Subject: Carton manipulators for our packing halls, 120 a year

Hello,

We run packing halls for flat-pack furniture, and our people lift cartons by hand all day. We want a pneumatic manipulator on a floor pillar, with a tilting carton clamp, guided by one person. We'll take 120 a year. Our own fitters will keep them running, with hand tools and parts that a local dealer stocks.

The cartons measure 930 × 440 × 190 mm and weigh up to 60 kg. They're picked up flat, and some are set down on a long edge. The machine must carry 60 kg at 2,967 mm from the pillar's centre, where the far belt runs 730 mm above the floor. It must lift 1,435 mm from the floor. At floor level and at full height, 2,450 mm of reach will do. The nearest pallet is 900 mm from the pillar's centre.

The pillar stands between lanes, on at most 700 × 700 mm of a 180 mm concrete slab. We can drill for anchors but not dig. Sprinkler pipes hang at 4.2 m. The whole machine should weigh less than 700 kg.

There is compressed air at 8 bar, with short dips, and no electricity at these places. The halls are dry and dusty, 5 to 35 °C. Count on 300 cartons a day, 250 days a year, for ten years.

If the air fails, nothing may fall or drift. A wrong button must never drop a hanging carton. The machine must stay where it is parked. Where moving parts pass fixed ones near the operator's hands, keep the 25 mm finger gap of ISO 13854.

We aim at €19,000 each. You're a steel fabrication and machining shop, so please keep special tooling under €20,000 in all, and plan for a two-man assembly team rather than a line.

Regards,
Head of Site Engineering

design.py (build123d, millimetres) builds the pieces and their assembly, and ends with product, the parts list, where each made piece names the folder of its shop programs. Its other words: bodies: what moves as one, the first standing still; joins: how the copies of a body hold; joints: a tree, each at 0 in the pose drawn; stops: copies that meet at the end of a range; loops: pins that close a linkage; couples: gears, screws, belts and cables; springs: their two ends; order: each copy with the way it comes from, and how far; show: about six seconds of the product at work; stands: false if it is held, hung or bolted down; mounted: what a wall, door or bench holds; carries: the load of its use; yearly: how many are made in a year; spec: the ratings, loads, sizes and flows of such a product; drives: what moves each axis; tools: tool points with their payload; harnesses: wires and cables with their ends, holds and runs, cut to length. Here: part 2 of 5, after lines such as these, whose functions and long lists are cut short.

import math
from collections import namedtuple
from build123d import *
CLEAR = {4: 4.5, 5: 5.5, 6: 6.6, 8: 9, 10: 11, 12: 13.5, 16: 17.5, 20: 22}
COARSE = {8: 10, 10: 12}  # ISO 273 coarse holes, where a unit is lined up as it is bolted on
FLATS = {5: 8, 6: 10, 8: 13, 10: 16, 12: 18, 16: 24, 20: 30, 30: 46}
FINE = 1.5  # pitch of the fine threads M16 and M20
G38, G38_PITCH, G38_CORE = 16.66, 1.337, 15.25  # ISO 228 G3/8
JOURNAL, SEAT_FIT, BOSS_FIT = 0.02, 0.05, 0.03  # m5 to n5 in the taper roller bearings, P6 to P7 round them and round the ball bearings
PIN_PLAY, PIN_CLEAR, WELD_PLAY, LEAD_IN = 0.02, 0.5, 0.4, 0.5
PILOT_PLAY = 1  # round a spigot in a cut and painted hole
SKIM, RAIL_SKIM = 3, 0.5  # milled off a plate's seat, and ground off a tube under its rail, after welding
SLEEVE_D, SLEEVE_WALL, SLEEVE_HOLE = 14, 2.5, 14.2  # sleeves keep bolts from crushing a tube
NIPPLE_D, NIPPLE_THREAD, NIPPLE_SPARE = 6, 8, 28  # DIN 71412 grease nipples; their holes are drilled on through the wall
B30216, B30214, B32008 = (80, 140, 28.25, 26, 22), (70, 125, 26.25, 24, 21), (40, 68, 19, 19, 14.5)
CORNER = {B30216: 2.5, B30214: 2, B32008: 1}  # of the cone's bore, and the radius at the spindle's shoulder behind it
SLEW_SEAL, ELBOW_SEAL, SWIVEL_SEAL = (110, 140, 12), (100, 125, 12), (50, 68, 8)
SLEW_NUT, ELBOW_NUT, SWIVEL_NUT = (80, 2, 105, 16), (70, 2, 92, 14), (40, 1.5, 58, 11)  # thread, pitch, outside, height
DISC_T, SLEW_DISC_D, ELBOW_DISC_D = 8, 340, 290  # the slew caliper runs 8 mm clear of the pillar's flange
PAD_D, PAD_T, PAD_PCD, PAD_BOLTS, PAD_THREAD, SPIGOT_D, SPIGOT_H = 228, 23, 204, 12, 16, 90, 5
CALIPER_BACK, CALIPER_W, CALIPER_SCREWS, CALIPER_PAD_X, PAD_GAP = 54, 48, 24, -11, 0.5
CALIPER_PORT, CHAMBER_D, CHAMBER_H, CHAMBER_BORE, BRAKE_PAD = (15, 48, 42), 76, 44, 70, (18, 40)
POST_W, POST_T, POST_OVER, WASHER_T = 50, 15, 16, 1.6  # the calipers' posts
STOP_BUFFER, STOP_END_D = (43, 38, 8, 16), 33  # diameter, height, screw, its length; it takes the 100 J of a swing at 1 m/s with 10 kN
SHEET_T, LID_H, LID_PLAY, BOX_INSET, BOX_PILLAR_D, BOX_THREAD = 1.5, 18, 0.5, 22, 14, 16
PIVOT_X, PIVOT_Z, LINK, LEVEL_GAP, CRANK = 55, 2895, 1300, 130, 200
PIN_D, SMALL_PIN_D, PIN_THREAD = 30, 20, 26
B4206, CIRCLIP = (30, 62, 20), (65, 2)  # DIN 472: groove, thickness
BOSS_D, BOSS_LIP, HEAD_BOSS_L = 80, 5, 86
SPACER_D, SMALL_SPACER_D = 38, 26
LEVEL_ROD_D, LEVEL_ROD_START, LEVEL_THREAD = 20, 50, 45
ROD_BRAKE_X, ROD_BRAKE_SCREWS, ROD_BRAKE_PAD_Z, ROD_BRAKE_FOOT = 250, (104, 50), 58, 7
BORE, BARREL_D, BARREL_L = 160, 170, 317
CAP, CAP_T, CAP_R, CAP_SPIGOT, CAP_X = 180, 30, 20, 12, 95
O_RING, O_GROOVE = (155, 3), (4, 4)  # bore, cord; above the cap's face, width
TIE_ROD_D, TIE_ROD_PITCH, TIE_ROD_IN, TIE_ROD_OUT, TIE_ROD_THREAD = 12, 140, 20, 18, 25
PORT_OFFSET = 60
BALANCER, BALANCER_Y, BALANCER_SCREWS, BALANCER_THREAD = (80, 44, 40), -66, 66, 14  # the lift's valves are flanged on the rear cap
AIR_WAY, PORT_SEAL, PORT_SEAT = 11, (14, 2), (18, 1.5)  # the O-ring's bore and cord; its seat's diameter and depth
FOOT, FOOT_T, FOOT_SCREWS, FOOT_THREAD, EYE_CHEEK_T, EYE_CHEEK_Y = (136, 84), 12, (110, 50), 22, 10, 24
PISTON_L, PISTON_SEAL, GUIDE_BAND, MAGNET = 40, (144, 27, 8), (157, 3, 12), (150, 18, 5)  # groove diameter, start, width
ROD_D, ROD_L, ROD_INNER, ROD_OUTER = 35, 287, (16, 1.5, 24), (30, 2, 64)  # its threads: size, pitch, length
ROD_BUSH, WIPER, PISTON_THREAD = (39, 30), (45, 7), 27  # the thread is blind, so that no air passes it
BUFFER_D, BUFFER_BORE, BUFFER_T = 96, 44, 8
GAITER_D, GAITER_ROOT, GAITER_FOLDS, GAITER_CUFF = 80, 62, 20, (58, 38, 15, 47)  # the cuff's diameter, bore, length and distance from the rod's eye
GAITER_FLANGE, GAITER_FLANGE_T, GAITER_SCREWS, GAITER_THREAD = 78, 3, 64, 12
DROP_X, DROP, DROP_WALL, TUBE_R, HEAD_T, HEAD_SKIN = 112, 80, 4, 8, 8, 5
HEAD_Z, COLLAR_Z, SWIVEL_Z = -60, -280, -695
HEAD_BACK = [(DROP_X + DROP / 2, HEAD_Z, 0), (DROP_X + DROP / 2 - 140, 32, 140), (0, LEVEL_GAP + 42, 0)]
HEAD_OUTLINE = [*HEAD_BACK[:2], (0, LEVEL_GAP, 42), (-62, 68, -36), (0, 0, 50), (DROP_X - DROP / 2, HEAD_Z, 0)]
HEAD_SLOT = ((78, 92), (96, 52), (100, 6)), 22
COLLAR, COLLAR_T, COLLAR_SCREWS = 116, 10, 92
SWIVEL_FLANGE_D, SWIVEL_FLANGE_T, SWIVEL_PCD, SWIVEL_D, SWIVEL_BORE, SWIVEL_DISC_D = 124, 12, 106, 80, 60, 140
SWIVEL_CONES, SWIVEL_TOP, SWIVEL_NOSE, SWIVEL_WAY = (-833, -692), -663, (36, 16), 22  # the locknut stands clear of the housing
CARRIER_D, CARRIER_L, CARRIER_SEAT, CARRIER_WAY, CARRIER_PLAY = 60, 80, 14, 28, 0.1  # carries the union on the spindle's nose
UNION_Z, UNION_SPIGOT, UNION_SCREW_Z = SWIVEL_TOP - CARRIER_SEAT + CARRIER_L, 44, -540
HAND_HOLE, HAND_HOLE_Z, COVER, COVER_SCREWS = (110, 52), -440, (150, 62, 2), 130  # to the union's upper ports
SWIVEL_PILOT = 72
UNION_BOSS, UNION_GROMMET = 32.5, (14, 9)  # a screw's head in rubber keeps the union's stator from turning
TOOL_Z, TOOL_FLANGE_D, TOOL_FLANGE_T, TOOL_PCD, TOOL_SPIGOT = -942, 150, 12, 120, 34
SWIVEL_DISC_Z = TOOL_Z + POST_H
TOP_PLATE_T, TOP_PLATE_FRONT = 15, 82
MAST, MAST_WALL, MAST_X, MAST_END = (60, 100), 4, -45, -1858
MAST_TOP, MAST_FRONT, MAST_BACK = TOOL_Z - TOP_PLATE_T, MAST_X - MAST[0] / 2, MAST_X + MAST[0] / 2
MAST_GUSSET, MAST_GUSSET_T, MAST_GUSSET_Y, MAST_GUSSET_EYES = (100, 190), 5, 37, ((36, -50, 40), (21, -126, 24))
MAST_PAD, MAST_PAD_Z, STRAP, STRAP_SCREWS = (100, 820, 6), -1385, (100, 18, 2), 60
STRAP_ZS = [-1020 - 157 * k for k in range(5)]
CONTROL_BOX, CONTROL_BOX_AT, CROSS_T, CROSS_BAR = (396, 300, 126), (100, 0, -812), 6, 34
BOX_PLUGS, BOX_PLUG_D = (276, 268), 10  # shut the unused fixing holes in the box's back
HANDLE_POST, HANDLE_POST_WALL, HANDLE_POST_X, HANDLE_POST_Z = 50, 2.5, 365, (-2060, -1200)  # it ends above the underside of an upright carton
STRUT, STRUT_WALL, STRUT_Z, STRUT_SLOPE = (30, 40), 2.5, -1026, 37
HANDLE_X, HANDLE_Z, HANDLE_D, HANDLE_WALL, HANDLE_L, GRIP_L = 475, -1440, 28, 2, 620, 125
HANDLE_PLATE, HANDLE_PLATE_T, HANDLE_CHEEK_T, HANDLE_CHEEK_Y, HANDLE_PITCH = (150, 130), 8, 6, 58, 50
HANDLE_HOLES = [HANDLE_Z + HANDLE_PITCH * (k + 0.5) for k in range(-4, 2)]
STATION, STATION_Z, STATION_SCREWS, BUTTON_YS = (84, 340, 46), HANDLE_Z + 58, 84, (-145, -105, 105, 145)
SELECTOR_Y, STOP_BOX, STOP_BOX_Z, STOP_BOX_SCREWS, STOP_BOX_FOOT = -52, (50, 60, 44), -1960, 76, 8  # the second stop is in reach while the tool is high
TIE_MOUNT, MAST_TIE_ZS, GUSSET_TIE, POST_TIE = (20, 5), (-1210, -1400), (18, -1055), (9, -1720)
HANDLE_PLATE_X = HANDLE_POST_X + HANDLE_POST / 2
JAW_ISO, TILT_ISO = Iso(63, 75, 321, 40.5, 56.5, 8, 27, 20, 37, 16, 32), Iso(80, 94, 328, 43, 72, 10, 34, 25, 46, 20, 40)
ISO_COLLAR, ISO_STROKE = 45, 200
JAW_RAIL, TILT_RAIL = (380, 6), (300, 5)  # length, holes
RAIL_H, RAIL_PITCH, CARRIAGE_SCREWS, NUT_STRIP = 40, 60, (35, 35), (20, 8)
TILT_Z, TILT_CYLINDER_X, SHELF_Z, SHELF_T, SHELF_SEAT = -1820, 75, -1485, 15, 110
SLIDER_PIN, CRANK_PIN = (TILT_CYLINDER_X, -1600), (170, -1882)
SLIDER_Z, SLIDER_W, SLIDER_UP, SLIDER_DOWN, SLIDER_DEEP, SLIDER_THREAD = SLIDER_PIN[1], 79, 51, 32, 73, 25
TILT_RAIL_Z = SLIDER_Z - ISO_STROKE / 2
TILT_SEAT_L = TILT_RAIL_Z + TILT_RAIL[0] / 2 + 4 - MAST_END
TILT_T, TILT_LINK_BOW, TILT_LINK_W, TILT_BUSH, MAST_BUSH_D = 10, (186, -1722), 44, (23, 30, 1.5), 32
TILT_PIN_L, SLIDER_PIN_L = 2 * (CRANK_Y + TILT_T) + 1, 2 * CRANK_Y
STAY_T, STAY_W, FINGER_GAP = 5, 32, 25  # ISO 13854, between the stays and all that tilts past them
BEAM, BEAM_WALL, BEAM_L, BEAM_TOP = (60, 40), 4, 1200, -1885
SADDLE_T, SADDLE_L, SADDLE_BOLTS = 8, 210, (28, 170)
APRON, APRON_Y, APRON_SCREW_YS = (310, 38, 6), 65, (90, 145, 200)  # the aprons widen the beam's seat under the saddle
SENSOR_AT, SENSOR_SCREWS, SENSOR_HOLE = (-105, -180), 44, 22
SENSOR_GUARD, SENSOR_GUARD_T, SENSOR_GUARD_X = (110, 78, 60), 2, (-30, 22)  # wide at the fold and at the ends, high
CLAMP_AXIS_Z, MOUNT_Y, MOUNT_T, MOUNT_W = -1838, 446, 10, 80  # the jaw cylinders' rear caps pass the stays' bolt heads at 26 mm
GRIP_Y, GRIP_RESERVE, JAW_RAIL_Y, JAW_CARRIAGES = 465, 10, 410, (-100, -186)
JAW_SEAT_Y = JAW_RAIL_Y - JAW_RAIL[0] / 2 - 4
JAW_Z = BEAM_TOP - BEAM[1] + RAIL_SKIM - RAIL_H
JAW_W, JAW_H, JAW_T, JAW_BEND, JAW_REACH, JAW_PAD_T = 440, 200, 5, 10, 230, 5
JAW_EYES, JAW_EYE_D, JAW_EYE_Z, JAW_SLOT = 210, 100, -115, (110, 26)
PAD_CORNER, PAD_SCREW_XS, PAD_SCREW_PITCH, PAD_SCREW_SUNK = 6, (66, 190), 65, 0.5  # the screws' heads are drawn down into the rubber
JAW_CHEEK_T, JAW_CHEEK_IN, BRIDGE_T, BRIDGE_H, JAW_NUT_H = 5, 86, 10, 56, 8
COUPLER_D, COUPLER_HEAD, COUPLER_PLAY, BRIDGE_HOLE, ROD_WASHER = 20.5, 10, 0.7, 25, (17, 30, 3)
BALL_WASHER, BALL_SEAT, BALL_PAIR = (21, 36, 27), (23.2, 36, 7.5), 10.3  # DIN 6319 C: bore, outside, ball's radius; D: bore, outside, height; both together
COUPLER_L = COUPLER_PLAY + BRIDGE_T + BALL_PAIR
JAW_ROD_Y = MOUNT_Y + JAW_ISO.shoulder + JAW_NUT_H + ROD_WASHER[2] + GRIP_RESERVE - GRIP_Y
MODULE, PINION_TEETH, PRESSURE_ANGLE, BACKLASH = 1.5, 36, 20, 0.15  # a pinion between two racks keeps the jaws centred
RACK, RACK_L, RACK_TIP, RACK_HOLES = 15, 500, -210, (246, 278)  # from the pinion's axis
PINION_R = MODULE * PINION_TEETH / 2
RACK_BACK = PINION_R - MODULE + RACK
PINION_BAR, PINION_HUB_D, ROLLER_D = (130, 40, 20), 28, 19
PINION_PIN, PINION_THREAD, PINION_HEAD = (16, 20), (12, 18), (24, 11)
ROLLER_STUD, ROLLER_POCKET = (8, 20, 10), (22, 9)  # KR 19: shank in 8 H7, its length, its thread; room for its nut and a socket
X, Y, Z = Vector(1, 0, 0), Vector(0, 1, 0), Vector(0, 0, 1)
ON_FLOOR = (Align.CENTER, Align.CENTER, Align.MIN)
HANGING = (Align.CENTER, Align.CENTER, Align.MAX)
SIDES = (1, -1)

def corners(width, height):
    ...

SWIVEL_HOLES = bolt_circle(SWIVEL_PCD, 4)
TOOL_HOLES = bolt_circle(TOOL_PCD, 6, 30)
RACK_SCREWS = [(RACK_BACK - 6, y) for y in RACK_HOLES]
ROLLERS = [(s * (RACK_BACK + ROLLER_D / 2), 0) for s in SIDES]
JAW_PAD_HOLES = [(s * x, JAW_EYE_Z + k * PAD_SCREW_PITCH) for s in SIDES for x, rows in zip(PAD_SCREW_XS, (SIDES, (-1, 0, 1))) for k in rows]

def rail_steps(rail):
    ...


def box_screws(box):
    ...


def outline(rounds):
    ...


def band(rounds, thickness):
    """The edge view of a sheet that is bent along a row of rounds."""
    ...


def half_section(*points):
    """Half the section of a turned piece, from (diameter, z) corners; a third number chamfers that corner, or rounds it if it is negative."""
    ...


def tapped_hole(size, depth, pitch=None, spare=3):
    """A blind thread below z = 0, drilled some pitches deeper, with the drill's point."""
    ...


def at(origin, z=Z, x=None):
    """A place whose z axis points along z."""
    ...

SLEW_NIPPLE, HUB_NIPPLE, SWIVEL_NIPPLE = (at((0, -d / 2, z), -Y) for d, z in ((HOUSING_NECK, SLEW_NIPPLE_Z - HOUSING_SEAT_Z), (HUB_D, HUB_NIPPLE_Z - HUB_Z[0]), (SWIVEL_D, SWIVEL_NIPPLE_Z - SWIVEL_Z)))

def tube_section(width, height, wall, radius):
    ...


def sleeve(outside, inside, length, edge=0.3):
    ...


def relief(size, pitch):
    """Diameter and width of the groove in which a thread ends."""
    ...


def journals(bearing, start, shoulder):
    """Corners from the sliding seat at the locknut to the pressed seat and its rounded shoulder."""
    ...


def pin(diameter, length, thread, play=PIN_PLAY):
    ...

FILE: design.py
def cap_blank():
    """z = 0 is the outer face; the spigot carries an O-ring."""
    spigot, low, top = BORE - 0.1, CAP_T + O_GROOVE[0], CAP_T + CAP_SPIGOT
    with BuildPart() as cap:
        with BuildSketch():
            RectangleRounded(CAP, CAP, CAP_R)
        extrude(amount=CAP_T)
        revolve(half_section((0, CAP_T), (spigot, CAP_T), (spigot, low), (O_RING[0], low), (O_RING[0], low + O_GROOVE[1]),
                             (spigot, low + O_GROOVE[1]), (spigot, top, 1), (0, top)), Axis.Z)
    return cap.part


def make_rear_cap():
    with BuildPart() as cap:
        add(cap_blank())
        with Locations((0, 0, CAP_T)), GridLocations(TIE_ROD_PITCH, TIE_ROD_PITCH, 2, 2):
            Hole(TIE_ROD_D / 2)
        with Locations(at((0, 0, 0), -Z)), GridLocations(*FOOT_SCREWS, 2, 2):
            add(tapped_hole(10, FOOT_THREAD), mode=Mode.SUBTRACT)
        with Locations(at((0, BALANCER_Y, 0), -Z)):
            CounterBoreHole(AIR_WAY / 2, PORT_SEAT[0] / 2, PORT_SEAT[1])
            with GridLocations(BALANCER_SCREWS, 0, 2, 1):
                add(tapped_hole(6, BALANCER_THREAD), mode=Mode.SUBTRACT)
    return cap.part


def make_front_cap():
    with BuildPart() as cap:
        add(cap_blank())
        with GridLocations(TIE_ROD_PITCH, TIE_ROD_PITCH, 2, 2):
            Hole(CLEAR[TIE_ROD_D] / 2)
        with Locations(at((0, 0, 0), -Z)):
            CounterBoreHole(ROD_BUSH[0] / 2, WIPER[0] / 2, WIPER[1])
            with GridLocations(GAITER_SCREWS, GAITER_SCREWS, 2, 2):
                add(tapped_hole(4, GAITER_THREAD), mode=Mode.SUBTRACT)
        with Locations(at((PORT_OFFSET, 0, 0), -Z)):
            CounterBoreHole(G38_CORE / 2, G38 / 2, PAD_THREAD)
    return cap.part


def make_piston():
    outside = BORE - 1
    grooves = [corner for floor, start, width in (GUIDE_BAND, MAGNET, PISTON_SEAL)
               for corner in ((outside, start), (floor, start), (floor, start + width), (outside, start + width))]
    with BuildPart() as piston:
        revolve(half_section((0, 0), (outside, 0, 1), *grooves, (outside, PISTON_L, 1), (0, PISTON_L)), Axis.Z)
        with Locations((0, 0, PISTON_L)):
            add(tapped_hole(ROD_INNER[0], PISTON_THREAD, FINE), mode=Mode.SUBTRACT)
    return piston.part


def make_piston_buffer():
    with BuildPart() as buffer:
        Cylinder(BUFFER_D / 2, BUFFER_T, align=ON_FLOOR)
        Hole(BUFFER_BORE / 2)
    return buffer.part


def make_piston_rod():
    """z = 0 is the shoulder on the piston."""
    (inner, inner_pitch, inner_l), (outer, outer_pitch, outer_l) = ROD_INNER, ROD_OUTER
    (neck, wide), (outer_neck, outer_wide) = relief(inner, inner_pitch), relief(outer, outer_pitch)
    with BuildPart() as rod:
        revolve(half_section((0, -inner_l), (inner, -inner_l, 1.5), (inner, -wide), (neck, -wide), (neck, 0), (ROD_D - 0.05, 0, LEAD_IN),
                             (ROD_D - 0.05, ROD_L, 1), (outer_neck, ROD_L), (outer_neck, ROD_L + outer_wide), (outer, ROD_L + outer_wide),
                             (outer, ROD_L + outer_l, 1.5), (0, ROD_L + outer_l)), Axis.Z)
    return rod.part


def make_cylinder_foot():
    with BuildPart() as foot:
        with BuildSketch():
            RectangleRounded(*FOOT, 12)
            with GridLocations(*FOOT_SCREWS, 2, 2):
                Circle(CLEAR[10] / 2, mode=Mode.SUBTRACT)
        extrude(amount=FOOT_T)
    return foot.part


def make_eye_cheek():
    with BuildPart() as cheek:
        with BuildSketch():
            add(outline([(0, 0, BOSS_D / 2 + 10), (CAP_X - FOOT_T, 8 - FOOT[1] / 2, 0), (CAP_X - FOOT_T, FOOT[1] / 2 - 8, 0)]))
            Circle((BOSS_D + WELD_PLAY) / 2, mode=Mode.SUBTRACT)
        extrude(amount=EYE_CHEEK_T)
    return cheek.part


# Head, drop arm and swivel

def make_head_side():
    with BuildPart() as side:
        with BuildSketch():
            add(outline(HEAD_OUTLINE))
            Circle((BOSS_D + WELD_PLAY) / 2, mode=Mode.SUBTRACT)
            SlotArc(Edge.make_three_point_arc(*HEAD_SLOT[0]), HEAD_SLOT[1], mode=Mode.SUBTRACT)
        extrude(amount=HEAD_T)
        with Locations((0, LEVEL_GAP)):
            Hole(SMALL_PIN_D / 2)
    return side.part


def make_head_back():
    with BuildPart() as skin:
        with BuildSketch(Plane.XZ):
            add(band(HEAD_BACK, HEAD_SKIN))
        extrude(amount=DROP / 2 - HEAD_T, both=True)
    return skin.part


def make_upper_drop_tube():
    with BuildPart() as tube:
        extrude(tube_section(DROP, DROP, DROP_WALL, TUBE_R), HEAD_Z - COLLAR_Z - COLLAR_T)
    return tube.part


def make_lower_drop_tube():
    with BuildPart() as tube:
        extrude(tube_section(DROP, DROP, DROP_WALL, TUBE_R), COLLAR_Z - SWIVEL_Z - 2 * COLLAR_T)
        with Locations(at((0, DROP / 2, UNION_SCREW_Z - SWIVEL_Z - COLLAR_T), Y)):
            Hole(UNION_GROMMET[0] / 2, DROP_WALL)
        face = at((-DROP / 2, 0, HAND_HOLE_Z - SWIVEL_Z - COLLAR_T), -X, Z)
        with BuildSketch(face):
            SlotOverall(*HAND_HOLE)
        extrude(amount=-DROP_WALL, mode=Mode.SUBTRACT)
        with Locations(face), GridLocations(COVER_SCREWS, 0, 2, 1):
            Hole(6 / 2, DROP_WALL)
    return tube.part


def make_drop_cover():
    with BuildPart() as cover:
        with BuildSketch():
            RectangleRounded(*COVER[:2], 14)
            with GridLocations(COVER_SCREWS, 0, 2, 1):
                Circle(CLEAR[6] / 2, mode=Mode.SUBTRACT)
        extrude(amount=COVER[2])
    return cover.part


def make_collar_flange():
    with BuildPart() as flange:
        with BuildSketch():
            RectangleRounded(COLLAR, COLLAR, 14)
            Circle(DROP / 2 - 8, mode=Mode.SUBTRACT)
            with GridLocations(COLLAR_SCREWS, COLLAR_SCREWS, 2, 2):
                Circle(CLEAR[8] / 2, mode=Mode.SUBTRACT)
        extrude(amount=COLLAR_T)
    return flange.part


def make_drop_flange():
    with BuildPart() as flange:
        with BuildSketch():
            Circle(SWIVEL_FLANGE_D / 2)
            RectangleRounded(SWIVEL_PILOT + PILOT_PLAY, SWIVEL_PILOT + PILOT_PLAY, 16, mode=Mode.SUBTRACT)
            with Locations(*SWIVEL_HOLES):
                Circle(CLEAR[8] / 2, mode=Mode.SUBTRACT)
        extrude(amount=COLLAR_T)
    return flange.part


def make_swivel_housing():
    """z = 0 is the face under the drop flange. Its lower flange is the brake disc."""
    seat, width = B32008[1] - SEAT_FIT, B32008[2]
    low, lower, upper = (z - SWIVEL_Z for z in (SWIVEL_DISC_Z - DISC_T / 2, SWIVEL_CONES[0] + width, SWIVEL_CONES[1] - width))
    with BuildPart() as housing:
        revolve(half_section((seat, low, LEAD_IN), (SWIVEL_DISC_D, low, LEAD_IN), (SWIVEL_DISC_D, low + DISC_T), (SWIVEL_D, low + DISC_T),
                             (SWIVEL_D, -SWIVEL_FLANGE_T), (SWIVEL_FLANGE_D, -SWIVEL_FLANGE_T), (SWIVEL_FLANGE_D, 0, LEAD_IN), (SWIVEL_PILOT, 0), (SWIVEL_PILOT, 3, LEAD_IN),
                             (seat, 3, LEAD_IN), (seat, upper), (SWIVEL_BORE, upper), (SWIVEL_BORE, lower), (seat, lower)), Axis.Z)
        with Locations(SWIVEL_NIPPLE):
            add(tapped_hole(NIPPLE_D, NIPPLE_THREAD, spare=NIPPLE_SPARE), mode=Mode.SUBTRACT)
        with Locations(*SWIVEL_HOLES):
            Hole(8 / 2, SWIVEL_FLANGE_T)
    return housing.part


def make_swivel_spindle():
    """z = 0 is the tool's face: 150 across, six M12 on a 120 circle."""
    size, pitch, _, _ = SWIVEL_NUT
    top, lower, upper = (z - TOOL_Z for z in (SWIVEL_TOP, *SWIVEL_CONES))
    groove, wide = relief(size, pitch)
    neck, (nose, nose_l) = SWIVEL_SEAL[0], SWIVEL_NOSE
    with BuildPart() as spindle:
        revolve(half_section((SWIVEL_WAY, -SPIGOT_H, 1), (TOOL_SPIGOT, -SPIGOT_H, 1), (TOOL_SPIGOT, 0), (TOOL_FLANGE_D, 0, 1), (TOOL_FLANGE_D, TOOL_FLANGE_T, 1),
                             (neck, TOOL_FLANGE_T, -10), (neck, lower, 1), *journals(B32008, upper - wide, lower)[::-1], (groove, upper - wide), (groove, upper),
                             (size, upper), (size, top - nose_l, 1), (nose - CARRIER_PLAY, top - nose_l), (nose - CARRIER_PLAY, top, 1), (SWIVEL_WAY, top, 1)), Axis.Z)
        with Locations(*TOOL_HOLES):
            Hole(CLEAR[12] / 2)
    return spindle.part


CARRIER_SCREWS = [Rot(0, 0, angle) * at((d / 2, 0, z), X) for d, z in ((SWIVEL_NOSE[0], CARRIER_SEAT / 2 - CARRIER_L), (UNION_SPIGOT, -CARRIER_SEAT / 2)) for angle in (135, 225)]


def make_union_carrier():
    """z = 0 is the face under the union. The hoses gather in it, from the rotor's ports to the spindle's bore."""
    nose, ledge = SWIVEL_NOSE[0], CARRIER_SEAT - CARRIER_L
    with BuildPart() as carrier:
        revolve(half_section((nose, -CARRIER_L, LEAD_IN), (CARRIER_D, -CARRIER_L, LEAD_IN), (CARRIER_D, 0, LEAD_IN), (UNION_SPIGOT, 0, LEAD_IN),
                             (UNION_SPIGOT, ledge + 20), (CARRIER_WAY, ledge + 4), (CARRIER_WAY, ledge), (nose, ledge)), Axis.Z)
        with Locations(*[place * Pos(0, 0, -1) for place in CARRIER_SCREWS]):
            Cylinder(6 / 2, CARRIER_D, align=ON_FLOOR, mode=Mode.SUBTRACT)
    return carrier.part


# Mast and handle

def make_mast_top():
    side = SWIVEL_DISC_D / 2 + CALIPER_BACK + POST_T
    rear, front = CONTROL_BOX_AT[0] - CROSS_T, 25 - TOP_PLATE_FRONT
    with BuildPart() as plate:
        with BuildSketch():
            add(outline([(front, front, 25), (20, front, 25), (rear, -50, 0), (rear, 50, 0), (24, side, 10), (-24, side, 10), (front, -front, 25)]))
            Circle((TOOL_SPIGOT + PILOT_PLAY) / 2, mode=Mode.SUBTRACT)
        extrude(amount=TOP_PLATE_T)
        with Locations(*TOOL_HOLES):
            Hole(12 / 2)
    return plate.part


def make_mast():
    with BuildPart() as mast:
        extrude(tube_section(*MAST, MAST_WALL, TUBE_R), MAST_TOP - MAST_END)
        with Locations(at((0, 0, TILT_Z - MAST_END), Y)):
            Hole(MAST_BUSH_D / 2)
        with Locations(*[at((MAST[0] / 2, 0, TILT_RAIL_Z + step - MAST_END), X) for step in rail_steps(TILT_RAIL)]):
            Hole(CLEAR[6] / 2, MAST_WALL)
        with Locations(*[at((-MAST[0] / 2, s * STRAP_SCREWS / 2, z - MAST_END), -X) for z in STRAP_ZS for s in SIDES]):
            Hole(4 / 2, MAST_WALL)
        with Locations((MAST[0] / 2, 0, 0)):
            Box(2 * RAIL_SKIM, MAST[1], TILT_SEAT_L, align=ON_FLOOR, mode=Mode.SUBTRACT)
    return mast.part


def make_mast_bush():
    return sleeve(MAST_BUSH_D - 0.2, SMALL_PIN_D, MAST[1], LEAD_IN)


def make_mast_gusset():
    out, down = MAST_GUSSET
    with BuildPart() as gusset:
        with BuildSketch():
            Polygon((8, 0), (0, -8), (0, -down), (12, -down), (out, -30), (out, 0), align=None)
            for x, z, diameter in MAST_GUSSET_EYES:
                with Locations((x, z)):
                    Circle(diameter / 2, mode=Mode.SUBTRACT)
        extrude(amount=MAST_GUSSET_T)
    return gusset.part


def make_box_cross():
    with BuildPart() as cross:
        with BuildSketch() as shape:
            for spot in box_screws(CONTROL_BOX)[:2]:
                SlotCenterPoint((0, 0), spot, CROSS_BAR)
            foot = MAST_TOP - CONTROL_BOX_AT[2]
            Polygon((0, 0), (-45, -33), (-45, foot), (45, foot), (45, -33), align=None)
            fillet(shape.vertices().filter_by_position(Axis.X, -50, 50).filter_by_position(Axis.Y, -100, 100), 6)
            with Locations(*box_screws(CONTROL_BOX)):
                Circle(CLEAR[6] / 2, mode=Mode.SUBTRACT)
        extrude(amount=CROSS_T)
    return cross.part


def make_mast_pad():
    with BuildPart() as pad:
        with BuildSketch():
            RectangleRounded(*MAST_PAD[:2], PAD_CORNER)
            with Locations(*[(0, z - MAST_PAD_Z) for z in STRAP_ZS]), GridLocations(STRAP_SCREWS, 0, 2, 1):
                Circle(CLEAR[4] / 2, mode=Mode.SUBTRACT)
        extrude(amount=MAST_PAD[2])
    return pad.part


def make_pad_strap():
    with BuildPart() as strap:
        with BuildSketch():
            RectangleRounded(*STRAP[:2], 3)
            with GridLocations(STRAP_SCREWS, 0, 2, 1):
                Circle(CLEAR[4] / 2, mode=Mode.SUBTRACT)
        extrude(amount=STRAP[2])
    return strap.part


STRUT_L = (HANDLE_POST_X - HANDLE_POST / 2 - MAST_BACK) / math.cos(math.radians(STRUT_SLOPE))


def make_handle_strut():
    with BuildPart() as strut:
        extrude(tube_section(*STRUT, STRUT_WALL, 2 * STRUT_WALL), 2 * STRUT_L, both=True)
        mitre = Plane.XY.rotated((0, -STRUT_SLOPE, 0))
        split(bisect_by=mitre, keep=Keep.TOP)
        split(bisect_by=Plane(origin=(0, 0, STRUT_L), z_dir=mitre.z_dir), keep=Keep.BOTTOM)
    return strut.part


def make_handle_post():
    low, high = HANDLE_POST_Z
    with BuildPart() as tube:
        extrude(tube_section(HANDLE_POST, HANDLE_POST, HANDLE_POST_WALL, 2 * HANDLE_POST_WALL), high - low)
        with Locations(*[at((0, 0, z - low), X) for z in HANDLE_HOLES]):  # the handlebar's heights
            Hole(SLEEVE_HOLE / 2)
        with Locations(at((0, 0, TILT_Z - low), Y)):
            Hole(SMALL_PIN_D / 2)
        with Locations(at((0, HANDLE_POST / 2, STOP_BOX_Z - low), Y)), GridLocations(0, STOP_BOX_SCREWS, 1, 2):
            Hole(4 / 2, HANDLE_POST_WALL)
    return tube.part


def bolt_sleeve(length):
    with BuildPart() as tube:
        Cylinder(SLEEVE_D / 2, length)
        Hole(SLEEVE_D / 2 - SLEEVE_WALL)
    return tube.part


def make_post_sleeve():
    return bolt_sleeve(HANDLE_POST)


def make_post_bar():
    return pin(SMALL_PIN_D, TILT_PIN_L, 10, 0)


def make_handle_stay():
    reach = HANDLE_POST_X - MAST_X
    with BuildPart() as stay:
        with BuildSketch():
            SlotCenterPoint((reach / 2, 0), (reach, 0), STAY_W)
            with Locations((0, 0), (reach, 0)):
                Circle(CLEAR[10] / 2, mode=Mode.SUBTRACT)
        extrude(amount=STAY_T)
    return stay.part


def make_stay_spacer():
    return sleeve(SMALL_SPACER_D, CLEAR[10], FINGER_GAP)


def make_handle_plate():
    with BuildPart() as plate:
        with BuildSketch():
            with Locations((0, 18)):
                RectangleRounded(*HANDLE_PLATE, 8)
            with Locations((0, STATION_Z - HANDLE_Z)), GridLocations(STATION_SCREWS, 0, 2, 1):
                Circle(CLEAR[6] / 2, mode=Mode.SUBTRACT)
        extrude(amount=HANDLE_PLATE_T)
        with GridLocations(0, HANDLE_PITCH, 1, 2):
            Hole(8 / 2)
    return plate.part


def make_handle_cheek():
    back = HANDLE_PLATE_X + HANDLE_PLATE_T - HANDLE_X
    with BuildPart() as cheek:
        with BuildSketch():
            add(outline([(0, 0, HANDLE_D / 2 + 9), (back, 32, 0), (back, -32, 0)]))
            Circle((HANDLE_D + WELD_PLAY) / 2, mode=Mode.SUBTRACT)
        extrude(amount=HANDLE_CHEEK_T)
    return cheek.part


def make_handlebar():
    with BuildPart() as bar:
        Cylinder(HANDLE_D / 2, HANDLE_L)
        Hole(HANDLE_D / 2 - HANDLE_WALL)
    return bar.part


# Tilt drive

def cylinder_face(iso):
    """The holes for the front face of an ISO 15552 cylinder, with room to line it up with its rail."""
    with BuildSketch() as holes:
        Circle(ISO_COLLAR / 2 + PILOT_PLAY)
        with GridLocations(iso.screws, iso.screws, 2, 2):
            Circle(COARSE[iso.screw] / 2)
    return holes.sketch


def nut_strip(rail):
    """Lies inside the tube and takes the rail's screws."""
    width, thickness = NUT_STRIP
    with BuildPart() as strip:
        with BuildSketch():
            SlotCenterToCenter(RAIL_PITCH * (rail[1] - 1), width)
        extrude(amount=thickness)
        with GridLocations(RAIL_PITCH, 0, rail[1], 1):
            Hole(6 / 2)
    return strip.part


def make_mast_strip():
    return nut_strip(TILT_RAIL)


def make_tilt_shelf():
    """Its fork is welded round three sides of the mast. The cylinder slides in from the side, through the slot."""
    mast = MAST_X - TILT_CYLINDER_X
    fork, screw = MAST[1] / 2 + 14, TILT_ISO.screws / 2
    with BuildPart() as shelf:
        with BuildSketch():
            add(outline([(screw, -screw, 16), (screw, screw, 16), (mast + 40, fork - 10, 10), (mast - 10, fork, 0), (mast - 10, -fork, 0), (mast + 40, 10 - fork, 10)]))
            with Locations((mast, 0)):
                RectangleRounded(MAST[0], MAST[1] + WELD_PLAY, TUBE_R - 1, mode=Mode.SUBTRACT)
            add(cylinder_face(TILT_ISO), mode=Mode.SUBTRACT)
            Rectangle(ISO_COLLAR + 2 * PILOT_PLAY, fork, align=(Align.CENTER, Align.MIN), mode=Mode.SUBTRACT)
        extrude(amount=SHELF_T + SKIM)
        with Locations((0, 0, SHELF_T)):
            Box(SHELF_SEAT, 2 * fork, SKIM, align=ON_FLOOR, mode=Mode.SUBTRACT)
    return shelf.part


SLIDER_AXIS = TILT_CYLINDER_X - MAST_BACK + RAIL_SKIM - RAIL_H


def make_tilt_slider():
    """z = 0 lies on the carriage, and x points up the mast."""
    with BuildPart() as slider:
        with Locations((-SLIDER_DOWN, 0, 0)):
            Box(SLIDER_UP + SLIDER_DOWN, SLIDER_W, SLIDER_DEEP, align=(Align.MIN, Align.CENTER, Align.MIN))
        with Locations((0, 0, SLIDER_DEEP)), GridLocations(*CARRIAGE_SCREWS, 2, 2):
            Hole(CLEAR[6] / 2)
        with Locations(at((SLIDER_UP, 0, SLIDER_AXIS), X)):
            add(tapped_hole(TILT_ISO.thread, SLIDER_THREAD, FINE), mode=Mode.SUBTRACT)
        with Locations(at((SLIDER_PIN[1] - SLIDER_Z, 0, SLIDER_AXIS), Y)):
            Hole(SMALL_PIN_D / 2)
    return slider.part


def make_tilt_link():
    """Bowed, to pass round the mast's end when the clamp stands upright. The origin is the slider's pin."""
    path = [Vector(spot) - Vector(SLIDER_PIN) for spot in (SLIDER_PIN, TILT_LINK_BOW, CRANK_PIN)]
    with BuildPart() as link:
        with BuildSketch():
            SlotArc(Edge.make_three_point_arc(*path), TILT_LINK_W)
        extrude(amount=TILT_T)
        with Locations(path[0], path[2]):
            Hole(TILT_BUSH[0] / 2)
    return link.part


def make_tilt_crank():
    """The origin is the tilt axis."""
    x, z = CRANK_PIN[0] - MAST_X, CRANK_PIN[1] - TILT_Z
    sole = BEAM_TOP + SADDLE_T - TILT_Z
    with BuildPart() as crank:
        with BuildSketch():
            add(outline([(0, 0, 28), (0, sole, 0), (100, sole, 0), (x, z, 22)]))
        extrude(amount=TILT_T)
        Hole(TILT_BUSH[0] / 2)
        with Locations((x, z)):
            Hole(SMALL_PIN_D / 2)
    return crank.part


def make_tilt_pin():
    return pin(SMALL_PIN_D, TILT_PIN_L, 10, 0.04)


def make_slider_pin():
    return pin(SMALL_PIN_D, SLIDER_PIN_L, 10, 0.04)


def make_crank_spacer():
    return sleeve(SMALL_SPACER_D, SMALL_PIN_D + PIN_CLEAR, SLIDER_W)


# Clamp

def make_saddle():
    x, y = SENSOR_AT
    with BuildPart() as saddle:
        with BuildSketch():
            RectangleRounded(110, SADDLE_L, 10)
            add(outline([(x, y, 36), (-30, -80, 24)]))  # the tongue for the carton sensor
            with GridLocations(*SADDLE_BOLTS, 2, 2):
                Circle(CLEAR[8] / 2, mode=Mode.SUBTRACT)
            with Locations(SENSOR_AT):
                Circle(SENSOR_HOLE / 2, mode=Mode.SUBTRACT)
        extrude(amount=SADDLE_T)
        with Locations(SENSOR_AT), GridLocations(0, SENSOR_SCREWS, 1, 2):
            Hole(6 / 2)
    return saddle.part


def make_saddle_apron():
    """The origin is on the saddle's underside, and x runs along the beam."""
    length, height, thickness = APRON
    with BuildPart() as apron:
        with BuildSketch():
            with Locations((APRON_Y, -height / 2)):
                RectangleRounded(length, height, 4)
            with Locations(*[(y, -BEAM[1] / 2) for y in APRON_SCREW_YS]):
                Circle(CLEAR[6] / 2, mode=Mode.SUBTRACT)
        extrude(amount=thickness)
    return apron.part

def make_sensor_guard():
    """Its foot lies under the carton sensor."""
    (wide, narrow, high), (front, back), bend = SENSOR_GUARD, SENSOR_GUARD_X, 2 * SENSOR_GUARD_T
    with BuildPart() as guard:
        with BuildSketch(Plane.XZ):
            add(band([(front, high, 0), (front + bend, bend, bend), (back, 0, 0)], SENSOR_GUARD_T))
        extrude(amount=wide / 2, both=True)
        with BuildSketch(Plane.YZ):
            Polygon((wide / 2, 3 * bend), (wide / 2, high), (narrow / 2, high), align=None)
            mirror(about=Plane.YZ)
        extrude(amount=front, mode=Mode.SUBTRACT)
        with BuildSketch():
            Polygon((front + 3 * bend, wide / 2), (back, narrow / 2), (back, wide / 2), align=None)
            mirror(about=Plane.XZ)
        extrude(amount=SENSOR_GUARD_T, mode=Mode.SUBTRACT)
        fillet(guard.edges().filter_by(Axis.X).group_by(Axis.Z)[-1] + guard.edges().filter_by(Axis.Z).group_by(Axis.X)[-1], 6)
        Hole(SENSOR_HOLE / 2)
        with GridLocations(0, SENSOR_SCREWS, 1, 2):
            Hole(CLEAR[6] / 2)
    return guard.part


def make_clamp_beam():
    with BuildPart() as beam:
        extrude(tube_section(*BEAM, BEAM_WALL, TUBE_R), BEAM_L / 2, both=True)
        with Locations(*[at((x, 0, z), Y) for x, z in corners(*SADDLE_BOLTS)]):
            Hole(SLEEVE_HOLE / 2)
        with Locations(*[at((0, -BEAM[1] / 2, s * JAW_RAIL_Y + step), -Y) for s in SIDES for step in rail_steps(JAW_RAIL)]):
            Hole(CLEAR[6] / 2, BEAM_WALL)
        with Locations(*[at((s * BEAM[0] / 2, 0, -y), s * X) for s in SIDES for y in APRON_SCREW_YS]):
            Hole(6 / 2, BEAM_WALL)
        with Locations(*[at((0, -BEAM[1] / 2, s * JAW_SEAT_Y), s * Z) for s in SIDES]):
            Box(BEAM[0], 2 * RAIL_SKIM, BEAM_L, align=ON_FLOOR, mode=Mode.SUBTRACT)
    return beam.part


def make_pinion_bar():
    with BuildPart() as bar:
        with BuildSketch():
            RectangleRounded(*PINION_BAR[:2], 12)
        extrude(amount=PINION_BAR[2])
        Hole(PINION_THREAD[0] / 2)
        with Locations((0, 0, PINION_BAR[2])), Locations(*ROLLERS):
            CounterBoreHole(ROLLER_STUD[0] / 2, ROLLER_POCKET[0] / 2, ROLLER_POCKET[1])
    return bar.part


def make_beam_sleeve():
    return bolt_sleeve(BEAM[1])


def make_beam_strip():
    return nut_strip(JAW_RAIL)


def make_cylinder_mount():
    beam = BEAM_TOP - BEAM[1] / 2 - CLAMP_AXIS_Z
    with BuildPart() as mount:
        with BuildSketch():
            with Locations((0, MOUNT_W / 2)):
                RectangleRounded(MOUNT_W, MOUNT_W / 2 - beam + 10, 4, align=(Align.CENTER, Align.MAX))
            with Locations((0, beam)):
                RectangleRounded(BEAM[0] + WELD_PLAY, BEAM[1], TUBE_R - 1, mode=Mode.SUBTRACT)
            add(cylinder_face(JAW_ISO), mode=Mode.SUBTRACT)
        extrude(amount=MOUNT_T)
    return mount.part


def jaw_windows():
    with BuildSketch() as windows:
        with Locations((0, JAW_EYE_Z)):
            SlotOverall(*JAW_SLOT, rotation=90)
            with GridLocations(JAW_EYES, 0, 2, 1):
                Circle(JAW_EYE_D / 2)
        with Locations(*JAW_PAD_HOLES):
            Circle(CLEAR[5] / 2)
    return windows.sketch


JAW_OUT, JAW_R = JAW_PAD_T + JAW_T, JAW_BEND + JAW_T


def make_jaw_plate():
    with BuildPart() as jaw:
        with BuildSketch(Plane.YZ):
            add(band([(JAW_OUT, -JAW_H, 0), (JAW_OUT - JAW_R, -JAW_R, JAW_R), (-JAW_REACH, 0, 0)], JAW_T))
        extrude(amount=JAW_W / 2, both=True)
        fillet(jaw.edges().filter_by(Axis.Y).group_by(Axis.Z)[0], PAD_CORNER + 3)
        with BuildSketch():  # the top tapers to the carriage
            Polygon((JAW_W / 2, -30), (JAW_CHEEK_IN / 2 + 12, -JAW_REACH), (JAW_W / 2, -JAW_REACH), align=None)
            mirror(about=Plane.YZ)
        extrude(amount=-JAW_T, mode=Mode.SUBTRACT)
        with BuildSketch(Plane.XZ):
            add(jaw_windows())
        extrude(amount=-JAW_OUT, mode=Mode.SUBTRACT)
        with Locations(*[(0, y) for y in JAW_CARRIAGES]), GridLocations(*CARRIAGE_SCREWS, 2, 2):
            Hole(CLEAR[6] / 2, JAW_T)
        with Locations((0, -GRIP_Y)), Locations(*RACK_SCREWS):
            Hole(CLEAR[6] / 2, JAW_T)
    return jaw.part


def make_jaw_cheek():
    with BuildPart() as cheek:
        with BuildSketch():
            add(outline([(12 - JAW_REACH, 0, 0), (JAW_OUT - JAW_R, -JAW_R, -JAW_R), (JAW_OUT, 15 - JAW_H, 0), (JAW_OUT + 10, 15 - JAW_H, 0),
                         (JAW_OUT + 34, 0, 0), (JAW_ROD_Y + 1, CLAMP_AXIS_Z - JAW_Z + 12, 28), (12 - JAW_REACH, 10, 0)]))
            with Locations((-40, 52)):
                Circle(16, mode=Mode.SUBTRACT)
        extrude(amount=JAW_CHEEK_T)
    return cheek.part


def make_jaw_bridge():
    with BuildPart() as bridge:
        Box(JAW_CHEEK_IN, BRIDGE_H, BRIDGE_T, align=ON_FLOOR)
        Hole(BRIDGE_HOLE / 2)
    return bridge.part


def make_rod_coupler():
    """A sleeve nut. Its end, z = 0, is locked against the rod's washer and nut, so that its head leaves the bridge free."""
    with BuildPart() as nut:
        revolve(half_section((0, 0), (COUPLER_D, 0, 0.3), (COUPLER_D, COUPLER_L), (0, COUPLER_L)), Axis.Z)
        extrude(Pos(0, 0, COUPLER_L) * hexagon(FLATS[20]), COUPLER_HEAD)
        Hole(JAW_ISO.thread / 2)
    return nut.part


def make_jaw_pad():
    with BuildPart() as pad:
        with BuildSketch():
            with Locations((0, -JAW_H + 3)):
                RectangleRounded(JAW_W - 6, JAW_H - JAW_R - 8, PAD_CORNER, align=(Align.CENTER, Align.MIN))
            add(jaw_windows(), mode=Mode.SUBTRACT)
        extrude(amount=JAW_PAD_T)
    return pad.part


# Standard parts

def hexagon(flats):
    with BuildSketch() as shape:
        RegularPolygon(flats / 2, 6, major_radius=False)
    return shape.sketch


def make_hex_bolt(size, length):
    with BuildPart() as bolt:
        extrude(hexagon(FLATS[size]), {6: 4, 8: 5.3, 10: 6.4, 12: 7.5}[size])
        Cylinder(size / 2, length, align=HANGING)
    return bolt.part


def make_cap_screw(size, length):
    head, key = {5: (8.5, 4), 6: (10, 5), 8: (13, 6), 10: (16, 8)}[size]
    with BuildPart() as screw:
        revolve(half_section((0, -length), (size, -length, 0.6), (size, 0), (head, 0), (head, size, 0.5), (0, size)), Axis.Z)
        extrude(Pos(0, 0, size) * hexagon(key), -0.55 * size, mode=Mode.SUBTRACT)
    return screw.part


def make_button_screw(size, length):
    head, high, key = {4: (7.6, 2.2, 2.5), 6: (10.5, 3.3, 4), 10: (17.5, 5.5, 6)}[size]
    with BuildPart() as screw:
        with BuildSketch(Plane.XZ):
            with BuildLine():
                Polyline((0.65 * key, high), (0, high), (0, -length), (size / 2, -length), (size / 2, 0), (head / 2, 0), (head / 2, 0.15 * high))
                RadiusArc((0.65 * key, high), (head / 2, 0.15 * high), 0.6 * head)
            make_face()
        revolve(axis=Axis.Z)
        extrude(Pos(0, 0, high) * hexagon(key), -0.6 * high, mode=Mode.SUBTRACT)
    return screw.part


def make_countersunk_screw(size, length):
    """z = 0 is the top of the head."""
    with BuildPart() as screw:
        revolve(half_section((0, -length), (size, -length, 0.5), (size, -0.62 * size), (2.24 * size, 0), (0, 0)), Axis.Z)
        extrude(hexagon(0.6 * size), -0.38 * size, mode=Mode.SUBTRACT)
    return screw.part


def make_set_screw(size, length):
    with BuildPart() as screw:
        revolve(half_section((0, -length), (size, -length, 0.6), (size, 0), (0, 0)), Axis.Z)
        extrude(hexagon(size / 2), -0.39 * length, mode=Mode.SUBTRACT)
    return screw.part


def make_shoulder_screw():
    """z = 0 is the shoulder."""
    (shank, length), (size, reach), (head, height) = PINION_PIN, PINION_THREAD, PINION_HEAD
    with BuildPart() as screw:
        revolve(half_section((0, -reach), (size, -reach, 0.6), (size, 0), (shank - 0.04, 0), (shank - 0.04, length),
                             (head, length), (head, length + height, 0.5), (0, length + height)), Axis.Z)
        extrude(Pos(0, 0, length + height) * hexagon(shank / 2), -6, mode=Mode.SUBTRACT)
    return screw.part


def make_nut(size, height):
    with BuildPart() as nut:
        extrude(hexagon(FLATS[size]), height)
        Hole(size / 2)
    return nut.part


def make_nylon_nut(size):
    body, height = {5: (4.7, 6.2), 8: (6.8, 9.2), 12: (10.8, 14.4)}[size]
    with BuildPart() as nut:
        extrude(hexagon(FLATS[size]), body)
        revolve(half_section((0, body), (0.94 * FLATS[size], body), (0.94 * FLATS[size], height, 0.07 * FLATS[size]), (0, height)), Axis.Z)
        Hole(size / 2)
    return nut.part


def make_ring(inside, outside, height):
    with BuildPart() as ring:
        Cylinder(outside / 2, height, align=ON_FLOOR)
        Hole(inside / 2)
    return ring.part


def make_circlip(inside, outside, height):
    with BuildPart() as clip:
        add(make_ring(inside, outside, height))
        Box(outside, 8, 3 * height, align=(Align.MIN, Align.CENTER, Align.CENTER), mode=Mode.SUBTRACT)
    return clip.part


SEAT_SLOPE = math.tan(math.radians(30))  # the 120 degree cone of DIN 6319 D


def make_ball_seat():
    bore, outside, height = BALL_SEAT
    with BuildPart() as seat:
        revolve(half_section((bore, 0), (outside, 0), (outside, height), (outside - 2, height), (bore, height - (outside - 2 - bore) / 2 * SEAT_SLOPE)), Axis.Z)
    return seat.part


def make_ball_washer():
    """z = 0 is the underside of its seat."""
    bore, outside, radius = BALL_WASHER
    centre = BALL_SEAT[2] - (BALL_SEAT[1] / 2 - 1) * SEAT_SLOPE + radius * math.hypot(1, SEAT_SLOPE)
    with BuildPart() as washer:
        add(make_ring(bore, outside, BALL_PAIR))
        with Locations((0, 0, centre)):
            Sphere(radius, mode=Mode.INTERSECT)
    return washer.part


def make_anchor_rod(length):
    with BuildPart() as rod:
        Cylinder(20 / 2, length, align=HANGING)
    return rod.part


def make_locknut(size, pitch, outside, height):
    with BuildPart() as nut:
        revolve(half_section((size, 0), (outside, 0, 4), (outside, height, LEAD_IN), (size, height)), Axis.Z)
        with PolarLocations(outside / 2, 4):
            Box(3 * pitch, 4 * pitch, 3 * height, mode=Mode.SUBTRACT)
    return nut.part


TRACK_ANGLE, ROLLER_TAPER = 14, 2


def raceway(bearing, z):
    """Diameter of a taper roller bearing's outer track, z from the cup's back."""
    return 0.35 * bearing[0] + 0.65 * bearing[1] + 2 * z * math.tan(math.radians(TRACK_ANGLE))


def make_bearing_cup(bearing):
    _, outside, _, _, cup = bearing
    with BuildPart() as ring:
        revolve(half_section((raceway(bearing, 0), 0), (outside, 0, 1), (outside, cup), (raceway(bearing, cup), cup)), Axis.Z)
    return ring.part


def make_bearing_cone(bearing):
    """The inner ring with its rollers and their cage."""
    bore, outside, width, cone, cup = bearing
    roller, middle = 0.22 * (outside - bore), 0.56 * cup
    pitch = raceway(bearing, middle) - roller / math.cos(math.radians(TRACK_ANGLE)) - 0.08
    low, high = middle - 0.36 * cup, middle + 0.36 * cup
    small, large = (raceway(bearing, z) - 1.9 * roller for z in (low, high))
    with BuildPart() as ring:
        revolve(half_section((bore, width - cone), (small, width - cone), (small, low), (large, high), (large + 0.5 * roller, high + 1),
                             (large + 0.5 * roller, width), (bore, width, CORNER[bearing] + 0.1)), Axis.Z)
        with PolarLocations(pitch / 2, int(2.4 * pitch / roller)), Locations(Pos(0, 0, middle) * Rot(0, TRACK_ANGLE - ROLLER_TAPER, 0)):
            flare = 0.34 * cup * math.tan(math.radians(ROLLER_TAPER))
            Cone(roller / 2 - flare, roller / 2 + flare, 0.68 * cup)
        revolve(half_section((pitch, middle - 2), (pitch + 3, middle - 2), (pitch + 5, middle + 2), (pitch + 2, middle + 2)), Axis.Z)
    return ring.part


def make_lip_seal(shaft, bore, width):
    with BuildPart() as seal:
        revolve(half_section((shaft + 3, width), (bore, width), (bore, 0, LEAD_IN), (bore - 4, 0), (bore - 4, width - 2), (shaft + 5, width - 2),
                             (shaft + 4, 2), (shaft, 2), (shaft, 3)), Axis.Z)
    return seal.part


def make_ball_bearing_ring(outer):
    """A ring of a 4206-2RS; balls and seals are drawn as one ridge on the inner ring."""
    bore, outside, width = B4206
    gap = 0.1 if outer else 0
    track = [(52 + gap, width - 1), (52 + gap, width - 4), (56 + gap, width / 2), (52 + gap, 4), (52 + gap, 1)]
    rest = [(52.1, 0), (outside, 0, 1), (outside, width, 1), (52.1, width)] if outer else [(40, 1), (40, 0), (bore, 0, 1), (bore, width, 1), (40, width), (40, width - 1)]
    with BuildPart() as ring:
        revolve(half_section(*track, *rest), Axis.Z)
    return ring.part


def make_rod_end(sizes):
    """The bore runs along y, the shank points to -z."""
    thread, _, eye, head, ball, reach, deep, neck, flats = sizes
    with BuildPart() as body:
        Cylinder(head / 2, eye, rotation=(90, 0, 0))
        revolve(half_section((0, -reach), (neck, -reach), (neck, -head / 2 - 10), (eye - 2, 3 - head / 2), (0, 3 - head / 2)), Axis.Z)
        extrude(Pos(0, 0, -reach) * hexagon(flats), thread / 2)
        Sphere(ball / 2 + 0.04, rotation=(90, 0, 0), mode=Mode.SUBTRACT)
        with Locations(at((0, 0, -reach), -Z)):
            Hole(thread / 2, deep)
    return body.part


def make_rod_end_ball(sizes):
    bore, width, _, _, ball = sizes[:5]
    with BuildPart() as body:
        Sphere(ball / 2, rotation=(90, 0, 0))
        Box(2 * ball, width, 2 * ball, mode=Mode.INTERSECT)
        Cylinder(bore / 2, ball, rotation=(90, 0, 0), mode=Mode.SUBTRACT)
    return body.part


def make_flanged_bush():
    outside, flange, lip = TILT_BUSH
    with BuildPart() as bush:
        revolve(half_section((SMALL_PIN_D, -TILT_T), (outside, -TILT_T, 0.3), (outside, 0), (flange, 0), (flange, lip), (SMALL_PIN_D, lip)), Axis.Z)
    return bush.part


def make_stop_buffer():
    """A hollow barrel, drawn as one with the screw in its foot."""
    (diameter, height, stud, length), end = STOP_BUFFER, STOP_END_D / 2
    with BuildPart() as buffer:
        with BuildSketch(Plane.XZ):
            with BuildLine():
                Polyline((end, height), (0, height), (0, -length), (stud / 2, -length), (stud / 2, 0), (end, 0))
                ThreePointArc((end, 0), (diameter / 2, height / 2), (end, height))
            make_face()
        revolve(axis=Axis.Z)
        with Locations((0, 0, height)):
            Hole(stud, height - 14)
        extrude(Pos(0, 0, 14) * hexagon(6), -4, mode=Mode.SUBTRACT)
    return buffer.part


def make_pinion():
    angle = math.radians(PRESSURE_ANGLE)
    base, root, tip = PINION_R * math.cos(angle), PINION_R - 1.25 * MODULE, PINION_R + MODULE

    def flank(radius, side):
        roll = math.acos(min(base / radius, 1))
        half = (math.pi * MODULE / 2 - BACKLASH) / (2 * PINION_R) + math.tan(angle) - angle - math.tan(roll) + roll
        return radius * math.cos(half), side * radius * math.sin(half)

    with BuildSketch() as tooth:
        with BuildLine():
            for s in SIDES:
                Polyline((0, 0), flank(base, s))
                ThreePointArc(*[flank(radius, s) for radius in (base, PINION_R, tip)])
            Line(flank(tip, 1), flank(tip, -1))
        make_face()
    with BuildPart() as pinion:
        with BuildSketch():
            Circle(root)
            with PolarLocations(0, PINION_TEETH):
                add(tooth.sketch)
        extrude(amount=RACK)
        Cylinder(PINION_HUB_D / 2, PINION_PIN[1] - 0.2, align=ON_FLOOR)
        Hole(PINION_PIN[0] / 2)
    return pinion.part


def make_rack():
    """The origin is the pinion's axis."""
    pitch, slope = math.pi * MODULE, math.tan(math.radians(PRESSURE_ANGLE))
    gap = [(-MODULE, -1), (1.25 * MODULE, -1), (1.25 * MODULE, 1), (-MODULE, 1)]
    gaps = range(math.ceil(RACK_TIP / pitch + 0.5), math.floor((RACK_TIP + RACK_L) / pitch + 0.5))
    teeth = [(PINION_R + deep, k * pitch + s * (pitch / 4 - deep * slope)) for k in gaps for deep, s in gap]
    with BuildPart() as rack:
        with BuildSketch():
            Polygon((RACK_BACK - RACK, RACK_TIP), (RACK_BACK, RACK_TIP), (RACK_BACK, RACK_TIP + RACK_L), (RACK_BACK - RACK, RACK_TIP + RACK_L), *teeth[::-1], align=None)
        extrude(amount=RACK)
        with Locations(*RACK_SCREWS):
            Hole(6 / 2)
    return rack.part


def make_rack_roller():
    """Stud and roller are drawn as one."""
    stud, length, _ = ROLLER_STUD
    with BuildPart() as roller:
        revolve(half_section((0, -length), (stud, -length, 0.6), (stud, 0), (15, 0), (15, 0.6), (ROLLER_D - 0.04, 0.6, 0.3), (ROLLER_D - 0.04, 11.6, 0.3), (15, 11.6), (15, 12.2), (0, 12.2)), Axis.Z)
        extrude(Pos(0, 0, 12.2) * hexagon(4), -4, mode=Mode.SUBTRACT)
    return roller.part


def make_o_ring(bore, cord):
    with BuildPart() as ring:
        Torus((bore + cord) / 2, cord / 2)
    return ring.part


def make_piston_seal():
    floor, _, width = PISTON_SEAL
    with BuildPart() as seal:
        revolve(half_section((floor - 1, 0), (floor + 4, 0), (floor + 8, 4), (BORE - 4, 0), (BORE + 2.4, 0), (BORE - 1.5, width - 0.5), (floor, width - 0.5)), Axis.Z)
    return seal.part


def make_grommet(hole, bore, sheet):
    with BuildPart() as grommet:
        revolve(half_section((bore, 2.5, 1), (hole + 6, 2.5, 1), (hole + 6, 0), (hole, 0), (hole, -sheet), (hole + 3, -sheet),
                             (hole + 3, -sheet - 2.5, 1), (bore, -sheet - 2.5, 1)), Axis.Z)
    return grommet.part


def make_box_plug():
    hole = BOX_PLUG_D
    with BuildPart() as plug:
        revolve(half_section((0, 2.5), (hole + 6, 2.5, 1), (hole + 6, 0), (hole, 0), (hole, -SHEET_T), (hole + 1.2, -SHEET_T), (hole - 1, -SHEET_T - 4), (0, -SHEET_T - 4)), Axis.Z)
    return plug.part


def make_rod_gaiter(length):
    """z = 0 is the flange on the front cap; the cuff is stretched over the rod end's neck, behind its hexagon."""
    (cuff, bore, cuff_l, _), wall = GAITER_CUFF, 2.5
    step = (length - cuff_l - GAITER_FLANGE_T) / (2 * GAITER_FOLDS + 1)
    folds = [((GAITER_ROOT, GAITER_D)[k % 2], GAITER_FLANGE_T + k * step) for k in range(2 * GAITER_FOLDS + 1)]
    with BuildPart() as gaiter:
        with BuildSketch():
            RectangleRounded(GAITER_FLANGE, GAITER_FLANGE, 7)
            Circle(GAITER_ROOT / 2 - wall, mode=Mode.SUBTRACT)
            with GridLocations(GAITER_SCREWS, GAITER_SCREWS, 2, 2):
                Circle(CLEAR[4] / 2, mode=Mode.SUBTRACT)
        extrude(amount=GAITER_FLANGE_T)
        revolve(half_section(*folds, (cuff, length - cuff_l), (cuff, length, 1), (bore, length), (bore, length - cuff_l), *[(d - 2 * wall, z) for d, z in folds[::-1]]), Axis.Z)
    return gaiter.part


def make_grease_nipple():
    with BuildPart() as nipple:
        revolve(half_section((0, -5.5), (NIPPLE_D, -5.5, LEAD_IN), (NIPPLE_D, 3), (4.5, 5), (6.5, 7.5), (4, 10), (0, 10)), Axis.Z)
        extrude(hexagon(7), 3)
    return nipple.part


def make_tie_mount():
    side, height = TIE_MOUNT
    with BuildPart() as mount:
        with BuildSketch():
            RectangleRounded(side, side, 2)
        extrude(amount=1.5)
        Box(side / 2, side / 2, height, align=ON_FLOOR)
        with Locations((0, 0, 1.5)):
            Box(5.5, side, 2, align=ON_FLOOR, mode=Mode.SUBTRACT)
    return mount.part


def make_tube_plug(width, height, wall):
    with BuildPart() as plug:
        with BuildSketch():
            RectangleRounded(width, height, 2 * wall)
        extrude(amount=5)
        chamfer(plug.edges().group_by(Axis.Z)[-1], 1.5)
        ribs = 0.04
        extrude(tube_section(width - 2 * (wall - ribs), height - 2 * (wall - ribs), 2, wall + ribs), -14)
    return plug.part


def make_grip():
    bore = HANDLE_D - 1  # it is stretched over the bar
    with BuildPart() as grip:
        revolve(half_section((bore, -GRIP_L), (44, -GRIP_L, 1), (44, 5 - GRIP_L), (35, 9 - GRIP_L), (37, -GRIP_L / 2), (35, -8), (40, -4), (40, 5, 3), (0, 5), (0, 0), (bore, 0)), Axis.Z)
    return grip.part


# Bought units

def make_caliper():
    """The origin is on the disc's rim, x points outward and z to the chamber, whose springs and second piston are left undrawn."""
    chamber, reach, port_z = CALIPER_PORT
    with BuildPart() as body:
        with BuildSketch():
            with Locations((chamber, 0)):
                RectangleRounded(2 * (CALIPER_BACK - chamber), CALIPER_W, 3)
        extrude(amount=20, both=True)
        with Locations((chamber, 0, 20)):
            Cylinder(CHAMBER_D / 2, CHAMBER_H, align=ON_FLOOR)
        fillet(body.edges().group_by(Axis.Z)[-1], 4)
        with Locations(at((chamber, 28, port_z), Y)):
            Cylinder(5, reach - 28, align=ON_FLOOR)
        with Locations((3, 0, 0)):
            Box(40, 2 * CALIPER_W, DISC_T + 6, align=(Align.MAX, Align.CENTER, Align.CENTER), mode=Mode.SUBTRACT)
        with Locations((CALIPER_PAD_X, 0, -DISC_T / 2 - PAD_GAP)):
            Box(*BRAKE_PAD, 4, align=HANGING)  # the fixed pad
            Box(*(side + 0.2 for side in BRAKE_PAD), 20, align=ON_FLOOR, mode=Mode.SUBTRACT)
            Cylinder(8.1, 30, align=ON_FLOOR, mode=Mode.SUBTRACT)
        with Locations((chamber, 0, 23)):
            Cylinder(CHAMBER_BORE / 2, 11, align=ON_FLOOR, mode=Mode.SUBTRACT)
        with Locations(at((CALIPER_BACK, 0, 0), X)), GridLocations(CALIPER_SCREWS, 0, 2, 1):
            Hole(8 / 2, 16)
    return body.part


def make_caliper_piston():
    with BuildPart() as piston:
        with Locations((CALIPER_PAD_X, 0, DISC_T / 2 + PAD_GAP)):
            Box(*BRAKE_PAD, 10, align=ON_FLOOR)
            Cylinder(8, 21, align=ON_FLOOR)
        with Locations((CALIPER_PORT[0], 0, 24)):
            Cylinder(CHAMBER_BORE / 2 - 0.1, 10, align=ON_FLOOR)
    return piston.part


ROD_BRAKE_PORT = (48, -46, ROD_BRAKE_PAD_Z)


def make_rod_brake():
    """A caliper whose pads grip the levelling rod from both sides."""
    with BuildPart() as body:
        with BuildSketch():
            RectangleRounded(ROD_BRAKE_SCREWS[0] + 16, 76, 6)
        extrude(amount=ROD_BRAKE_FOOT)
        with BuildSketch(Plane.XZ):
            RectangleRounded(80, 90, 12, align=(Align.CENTER, Align.MIN))
        extrude(amount=38, both=True)
        with Locations((0, 0, 24)):
            Box(100, LEVEL_ROD_D + 8, 80, align=ON_FLOOR, mode=Mode.SUBTRACT)
        with Locations(at((0, LEVEL_ROD_D / 2 + PAD_GAP, ROD_BRAKE_PAD_Z), Y)):
            Cylinder(28, 5, align=ON_FLOOR)  # the fixed pad
        with Locations(at((0, -38, ROD_BRAKE_PAD_Z), -Y)):
            Cylinder(CHAMBER_D / 2, CHAMBER_H - 20, align=ON_FLOOR)
            Cylinder(28.1, 30, align=HANGING, mode=Mode.SUBTRACT)
        with Locations(at(ROD_BRAKE_PORT, X)):
            Cylinder(5, 16, align=HANGING)
        with GridLocations(*ROD_BRAKE_SCREWS, 2, 2):
            Hole(CLEAR[5] / 2, 10)
    return body.part


def make_rod_brake_piston():
    with BuildPart() as piston:
        with Locations(at((0, -38, ROD_BRAKE_PAD_Z), Y)):
            Cylinder(28, 38 - LEVEL_ROD_D / 2 - PAD_GAP, align=ON_FLOOR)
    return piston.part


def iso_ports(iso):
    return [(0, iso.side / 2, -iso.cap / 2), (0, iso.side / 2, iso.cap / 2 - iso.body)]


def make_air_cylinder(iso):
    """The front face lies on z = 0, the rod points to +z and the ports face +y."""
    with BuildPart() as body:
        with BuildSketch(Plane.XY, Plane.XY.offset(iso.cap - iso.body)):
            RectangleRounded(iso.side, iso.side, iso.side / 10)
        extrude(amount=-iso.cap)
        with BuildSketch(Plane.XY.offset(-iso.cap)):
            RectangleRounded(iso.side - 3, iso.side - 3, 9)
            with PolarLocations(iso.side / 2 - 1.5, 4):
                Rectangle(6, 6, mode=Mode.SUBTRACT)  # sensor slots
        extrude(amount=2 * iso.cap - iso.body)
        Cylinder(ISO_COLLAR / 2, iso.collar, align=ON_FLOOR)
        with Locations((0, 0, -iso.body)):
            Cylinder(ISO_COLLAR / 2, 4, align=HANGING)
        with Locations((0, 0, -iso.body / 2)):
            Cylinder(iso.bore / 2, iso.body - 2 * iso.cap, mode=Mode.SUBTRACT)
        Cylinder(iso.rod / 2 + 0.1, 2 * iso.cap + 2, mode=Mode.SUBTRACT)
        with Locations((0, 0, 0), (0, 0, -iso.body)), GridLocations(iso.screws, iso.screws, 2, 2):
            Cylinder(iso.screw / 2, 32, mode=Mode.SUBTRACT)
        with Locations(*[at(port, Y) for port in iso_ports(iso)]):
            Hole(G38 / 2, 10)
    return body.part


def make_air_cylinder_rod(iso):
    back, front, tip, piston = iso.cap - iso.body, -iso.cap - ISO_STROKE, iso.shoulder + iso.thread_l, iso.bore - 0.2
    with BuildPart() as rod:
        revolve(half_section((0, back), (piston, back), (piston, front), (iso.rod, front), (iso.rod, iso.shoulder), (iso.thread, iso.shoulder), (iso.thread, tip, 1), (0, tip)), Axis.Z)
    return rod.part


def rail_section(play=0):
    with BuildSketch() as section:
        Rectangle(23 + 2 * play, 22 + play, align=(Align.CENTER, Align.MIN))
        with Locations((0, 13)), GridLocations(23 + 2 * play, 0, 2, 1):
            Rectangle(4.5, 4.5, rotation=45, mode=Mode.SUBTRACT)  # ball tracks
    return section.sketch


def make_rail(sizes):
    with BuildPart() as rail:
        extrude(Plane.YZ * rail_section(), sizes[0] / 2, both=True)
        with Locations(*[(step, 0, 22) for step in rail_steps(sizes)]):
            CounterBoreHole(7 / 2, 11 / 2, 9)
    return rail.part


def make_carriage():
    with BuildPart() as block:
        with Locations((0, 0, 5.5)):
            Box(58, 48, RAIL_H - 5.5, align=ON_FLOOR)
            Box(84, 46, RAIL_H - 7, align=ON_FLOOR)
        extrude(Plane.YZ * rail_section(0.05), 84, both=True, mode=Mode.SUBTRACT)
        with Locations((0, 0, RAIL_H)), GridLocations(*CARRIAGE_SCREWS, 2, 2):
            Hole(6 / 2, 8)
    return block.part


ELBOW_FITTING = (G38, 6, 15, 21)  # thread, tube, height of the tube's axis, reach
